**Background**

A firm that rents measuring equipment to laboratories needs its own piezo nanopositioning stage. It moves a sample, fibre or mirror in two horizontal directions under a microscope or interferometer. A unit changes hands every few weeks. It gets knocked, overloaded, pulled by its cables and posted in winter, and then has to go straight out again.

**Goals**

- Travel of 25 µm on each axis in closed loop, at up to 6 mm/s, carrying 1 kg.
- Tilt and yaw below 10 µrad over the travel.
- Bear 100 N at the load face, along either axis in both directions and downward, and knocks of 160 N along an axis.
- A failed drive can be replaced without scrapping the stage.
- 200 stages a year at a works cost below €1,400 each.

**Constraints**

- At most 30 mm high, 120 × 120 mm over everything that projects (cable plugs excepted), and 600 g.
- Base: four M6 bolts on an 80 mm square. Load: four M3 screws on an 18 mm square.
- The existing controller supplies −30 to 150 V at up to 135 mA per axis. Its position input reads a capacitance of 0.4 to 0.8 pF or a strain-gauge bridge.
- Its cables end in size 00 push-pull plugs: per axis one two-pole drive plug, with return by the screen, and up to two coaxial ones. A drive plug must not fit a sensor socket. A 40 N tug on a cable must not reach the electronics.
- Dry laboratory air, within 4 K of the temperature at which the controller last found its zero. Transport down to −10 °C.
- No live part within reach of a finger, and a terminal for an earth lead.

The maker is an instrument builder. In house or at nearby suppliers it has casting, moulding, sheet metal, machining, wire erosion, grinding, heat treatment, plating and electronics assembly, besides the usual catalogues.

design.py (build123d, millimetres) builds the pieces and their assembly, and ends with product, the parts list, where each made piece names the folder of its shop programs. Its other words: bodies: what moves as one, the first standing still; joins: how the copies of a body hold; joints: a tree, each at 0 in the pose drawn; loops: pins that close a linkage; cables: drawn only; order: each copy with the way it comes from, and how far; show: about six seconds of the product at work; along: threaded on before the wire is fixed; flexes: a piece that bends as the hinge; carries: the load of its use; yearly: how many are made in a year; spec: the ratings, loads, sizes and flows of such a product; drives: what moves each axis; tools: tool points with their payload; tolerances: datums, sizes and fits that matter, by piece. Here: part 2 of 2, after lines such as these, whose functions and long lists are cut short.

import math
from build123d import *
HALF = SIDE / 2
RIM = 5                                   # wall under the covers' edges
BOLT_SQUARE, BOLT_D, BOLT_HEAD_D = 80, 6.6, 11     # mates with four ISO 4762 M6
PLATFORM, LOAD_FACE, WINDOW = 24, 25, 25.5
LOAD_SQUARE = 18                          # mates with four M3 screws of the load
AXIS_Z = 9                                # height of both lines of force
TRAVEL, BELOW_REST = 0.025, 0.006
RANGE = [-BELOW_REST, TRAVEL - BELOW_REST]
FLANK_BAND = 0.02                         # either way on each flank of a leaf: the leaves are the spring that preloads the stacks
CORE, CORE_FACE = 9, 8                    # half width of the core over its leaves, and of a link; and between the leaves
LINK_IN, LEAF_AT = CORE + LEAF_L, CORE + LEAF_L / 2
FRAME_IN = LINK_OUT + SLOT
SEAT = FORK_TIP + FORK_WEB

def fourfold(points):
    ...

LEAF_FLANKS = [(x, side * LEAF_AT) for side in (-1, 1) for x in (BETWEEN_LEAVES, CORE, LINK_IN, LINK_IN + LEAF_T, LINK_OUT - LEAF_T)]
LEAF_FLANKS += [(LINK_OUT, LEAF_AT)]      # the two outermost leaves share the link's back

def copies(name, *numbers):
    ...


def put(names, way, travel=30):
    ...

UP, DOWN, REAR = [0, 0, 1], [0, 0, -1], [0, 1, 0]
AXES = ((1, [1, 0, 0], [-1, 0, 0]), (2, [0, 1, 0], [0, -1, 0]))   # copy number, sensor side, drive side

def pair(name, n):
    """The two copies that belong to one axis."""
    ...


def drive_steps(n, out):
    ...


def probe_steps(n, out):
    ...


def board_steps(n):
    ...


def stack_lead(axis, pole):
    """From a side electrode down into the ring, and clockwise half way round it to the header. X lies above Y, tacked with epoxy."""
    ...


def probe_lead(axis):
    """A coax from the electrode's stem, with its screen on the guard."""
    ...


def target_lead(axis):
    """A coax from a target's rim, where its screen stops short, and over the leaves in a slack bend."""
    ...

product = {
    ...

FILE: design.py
    "joins": [
        *[[f"{a}-{n}", f"{b}-{n}", how] for n in (1, 2) for a, b, how in (
            ("Push pad", "Stack tip", "glue"), ("Preload pad", "Piezo stack", "glue"), ("Target", "Target bush", "glue"),
            ("Probe electrode", "Probe insulator", "glue"), ("Probe insulator", "Probe guard", "glue"), ("Probe guard", "Probe saddle", "clamp"),
            ("Drive socket", "Junction board", "solder"), ("Drive header", "Junction board", "solder"), ("Drive socket", "Socket keeper", "clamp"),
            ("Drive lead plug", "Drive header", "press"))],   # a friction latch
        *[[copy, f"{b}-{n}", how] for n in (1, 2) for a, b, how in (
            ("Sensor socket", "Junction board", "solder"), ("Sensor header", "Junction board", "solder"), ("Sensor socket", "Socket keeper", "clamp"))
          for copy in pair(a, n)],
        *[[f"Sensor lead plug-{n}", f"Sensor header-{n}", "snap"] for n in (1, 2, 3, 4)],
        # The film of epoxy under a push pad cures under the preload, and takes up what its seat is out of square
        *[[f"{a}-{n}", b, how] for n in (1, 2) for a, b, how in (
            ("Plug", "Body-1", "press"), ("Dowel", "Platform-1", "press"), ("Push pad", "Body-1", "glue"), ("Target bush", "Platform-1", "glue"))],
    ],
    "joints": [
        {"name": "x", "type": "slide", "on": "frame", "moves": "x link", "at": [-SEAT, 0, AXIS_Z], "axis": [1, 0, 0], "range": RANGE, "flexes": "Body-1"},
        {"name": "y", "type": "slide", "on": "frame", "moves": "y link", "at": [0, -SEAT, AXIS_Z], "axis": [0, 1, 0], "range": RANGE, "flexes": "Body-1"},
        {"name": "cross", "type": "slide", "on": "x link", "moves": "platform", "at": [0, 0, AXIS_Z], "axis": [0, 1, 0], "range": RANGE, "flexes": "Body-1"},
    ],
    "loops": [{"between": ["y link", "platform"], "type": "slot", "at": [0, -CORE, AXIS_Z], "axis": [0, 0, 1], "along": [1, 0, 0]}],
    # Forces are what an axis bears either way on its preload; a steady 100 N on the load face shifts its 32 um by 9. Speed takes 95 mA.
    # The frame's give couples the axes by 1%, in proportion to the stroke: the controller's calibration takes that out.
    "drives": [{"joint": joint, "by": [f"Piezo stack-{n}", f"Stack tip-{n}"], "rated": 100, "peak": 160, "speed": 6} for n, joint in ((1, "x"), (2, "y"))],
    "tools": [{"on": "Platform-1", "at": [0, 0, LOAD_FACE], "payload_kg": 1}],
    # Supply: all from the controller's cabinet, which holds amplifiers, sensor circuits, servo and the stop switch that brings both drives to 0 V.
    #   Drive X, -30 to 150 V, 135 mA peak: both poles of Drive socket-1, R1 and bleeder R2 on Junction board-1, Drive header-1, red lead,
    #   Piezo stack-1, black lead, and back by the socket's shell and the cable's screen. The socket's key keeps this plug from the sensors'.
    #   Target X, carrier of 10 V under 1 mA: Sensor socket-2, Sensor header-2, yellow coax, Target-1.
    #   Probe X, into a virtual earth: Probe electrode-1, grey coax with its screen on Probe guard-1, Sensor header-1, Sensor socket-1.
    #   Y, the same on Junction board-2: Drive socket-2 and header-2, Sensor socket-4 and header-4 to Target-2, Sensor socket-3 and header-3 from Probe electrode-2.
    #   Earth: the lug on the frame; covers and platform by their screws, guards and the sockets' shells by their clamps, on bare seats. There is no brake and no fan.
    "cables": [cable for axis in (0, 1) for cable in (stack_lead(axis, 0), stack_lead(axis, 1), probe_lead(axis), target_lead(axis))],
    "order": [
        {"put": ["Body-1"]},
        *[put([f"Stop screw-{n}"], out, travel=40) for n, out, _ in AXES],
        *[step for n, _, out in AXES for step in drive_steps(n, out)],
        {"group": "platform", "steps": [{"put": ["Platform-1"]}, put(copies("Dowel", 1, 2), DOWN),
                                        *[put([f"{name}-{n}"], out) for n, out, _ in AXES for name in ("Target bush", "Target")]]},
        put(["@platform"], UP),
        put(copies("Platform screw", 1, 2, 3, 4), DOWN),
        *[step for n, out, _ in AXES for step in probe_steps(n, out)],
        *[step for n in (1, 2) for step in board_steps(n)],
        put(["Bottom cover-1"], DOWN),
        put(copies("Cover screw", *range(9, 13)) + copies("Long cover screw", 1, 2, 3, 4), DOWN),
        put(["Top cover-1"], UP),
        put(copies("Cover screw", *range(1, 9)), UP),
        *[put([f"Plug-{n}"], out) for n, _, out in AXES],
        *[put([name], REAR) for name in ("Spring washer-1", "Flat washer-1", "Earth lug-1", "Flat washer-2", "Spring washer-2", "Earth screw-1")],
    ],
    "show": [{"move": {"x": x * TRAVEL - BELOW_REST, "y": y * TRAVEL - BELOW_REST}, "seconds": seconds} for x, y, seconds in
             ((0, 0, 0.6), (1, 0, 1.2), (1, 0.5, 0.6), (0, 0.5, 1.2), (0, 1, 0.6), (1, 1, 1.2))] + [{"move": {"x": 0, "y": 0}, "seconds": 0.8}],
    # The leaves are measured from the feet and from the frame's walls behind the driven links, which the same cutter finishes in the same set-up.
    "tolerances": {"Body": {"datums": [[HALF - RIM, HALF - RIM, 0], [-FRAME_IN, LEAF_AT, AXIS_Z], [LEAF_AT, -FRAME_IN, AXIS_Z]],
                            "features": [{"at": [x, y, AXIS_Z], "place": FLANK_BAND} for x, y in fourfold(LEAF_FLANKS)]}},
    "carries": [{"on": ["Platform-1"], "newtons": 10}],
    "spec": {"size": [None, None, LOAD_FACE], "grams": 500, "volts": 150,
             "mates": [["Body-1", f"holes {BOLT_SQUARE}"], ["Platform-1", f"holes {LOAD_SQUARE}"]],
             "loads": [{"on": "Platform-1", "newtons": 100, "way": way, "at": [0, 0, LOAD_FACE]} for way in ([-1, 0, 0], [0, 1, 0], DOWN)],
             "work": [{"drive": "x", "by": "motor", "out": "x", "travel": TRAVEL, "newtons": 100, "rated": 1600},
                      {"drive": "y", "by": "motor", "out": "cross", "travel": TRAVEL, "newtons": 100, "rated": 1600}]},
}
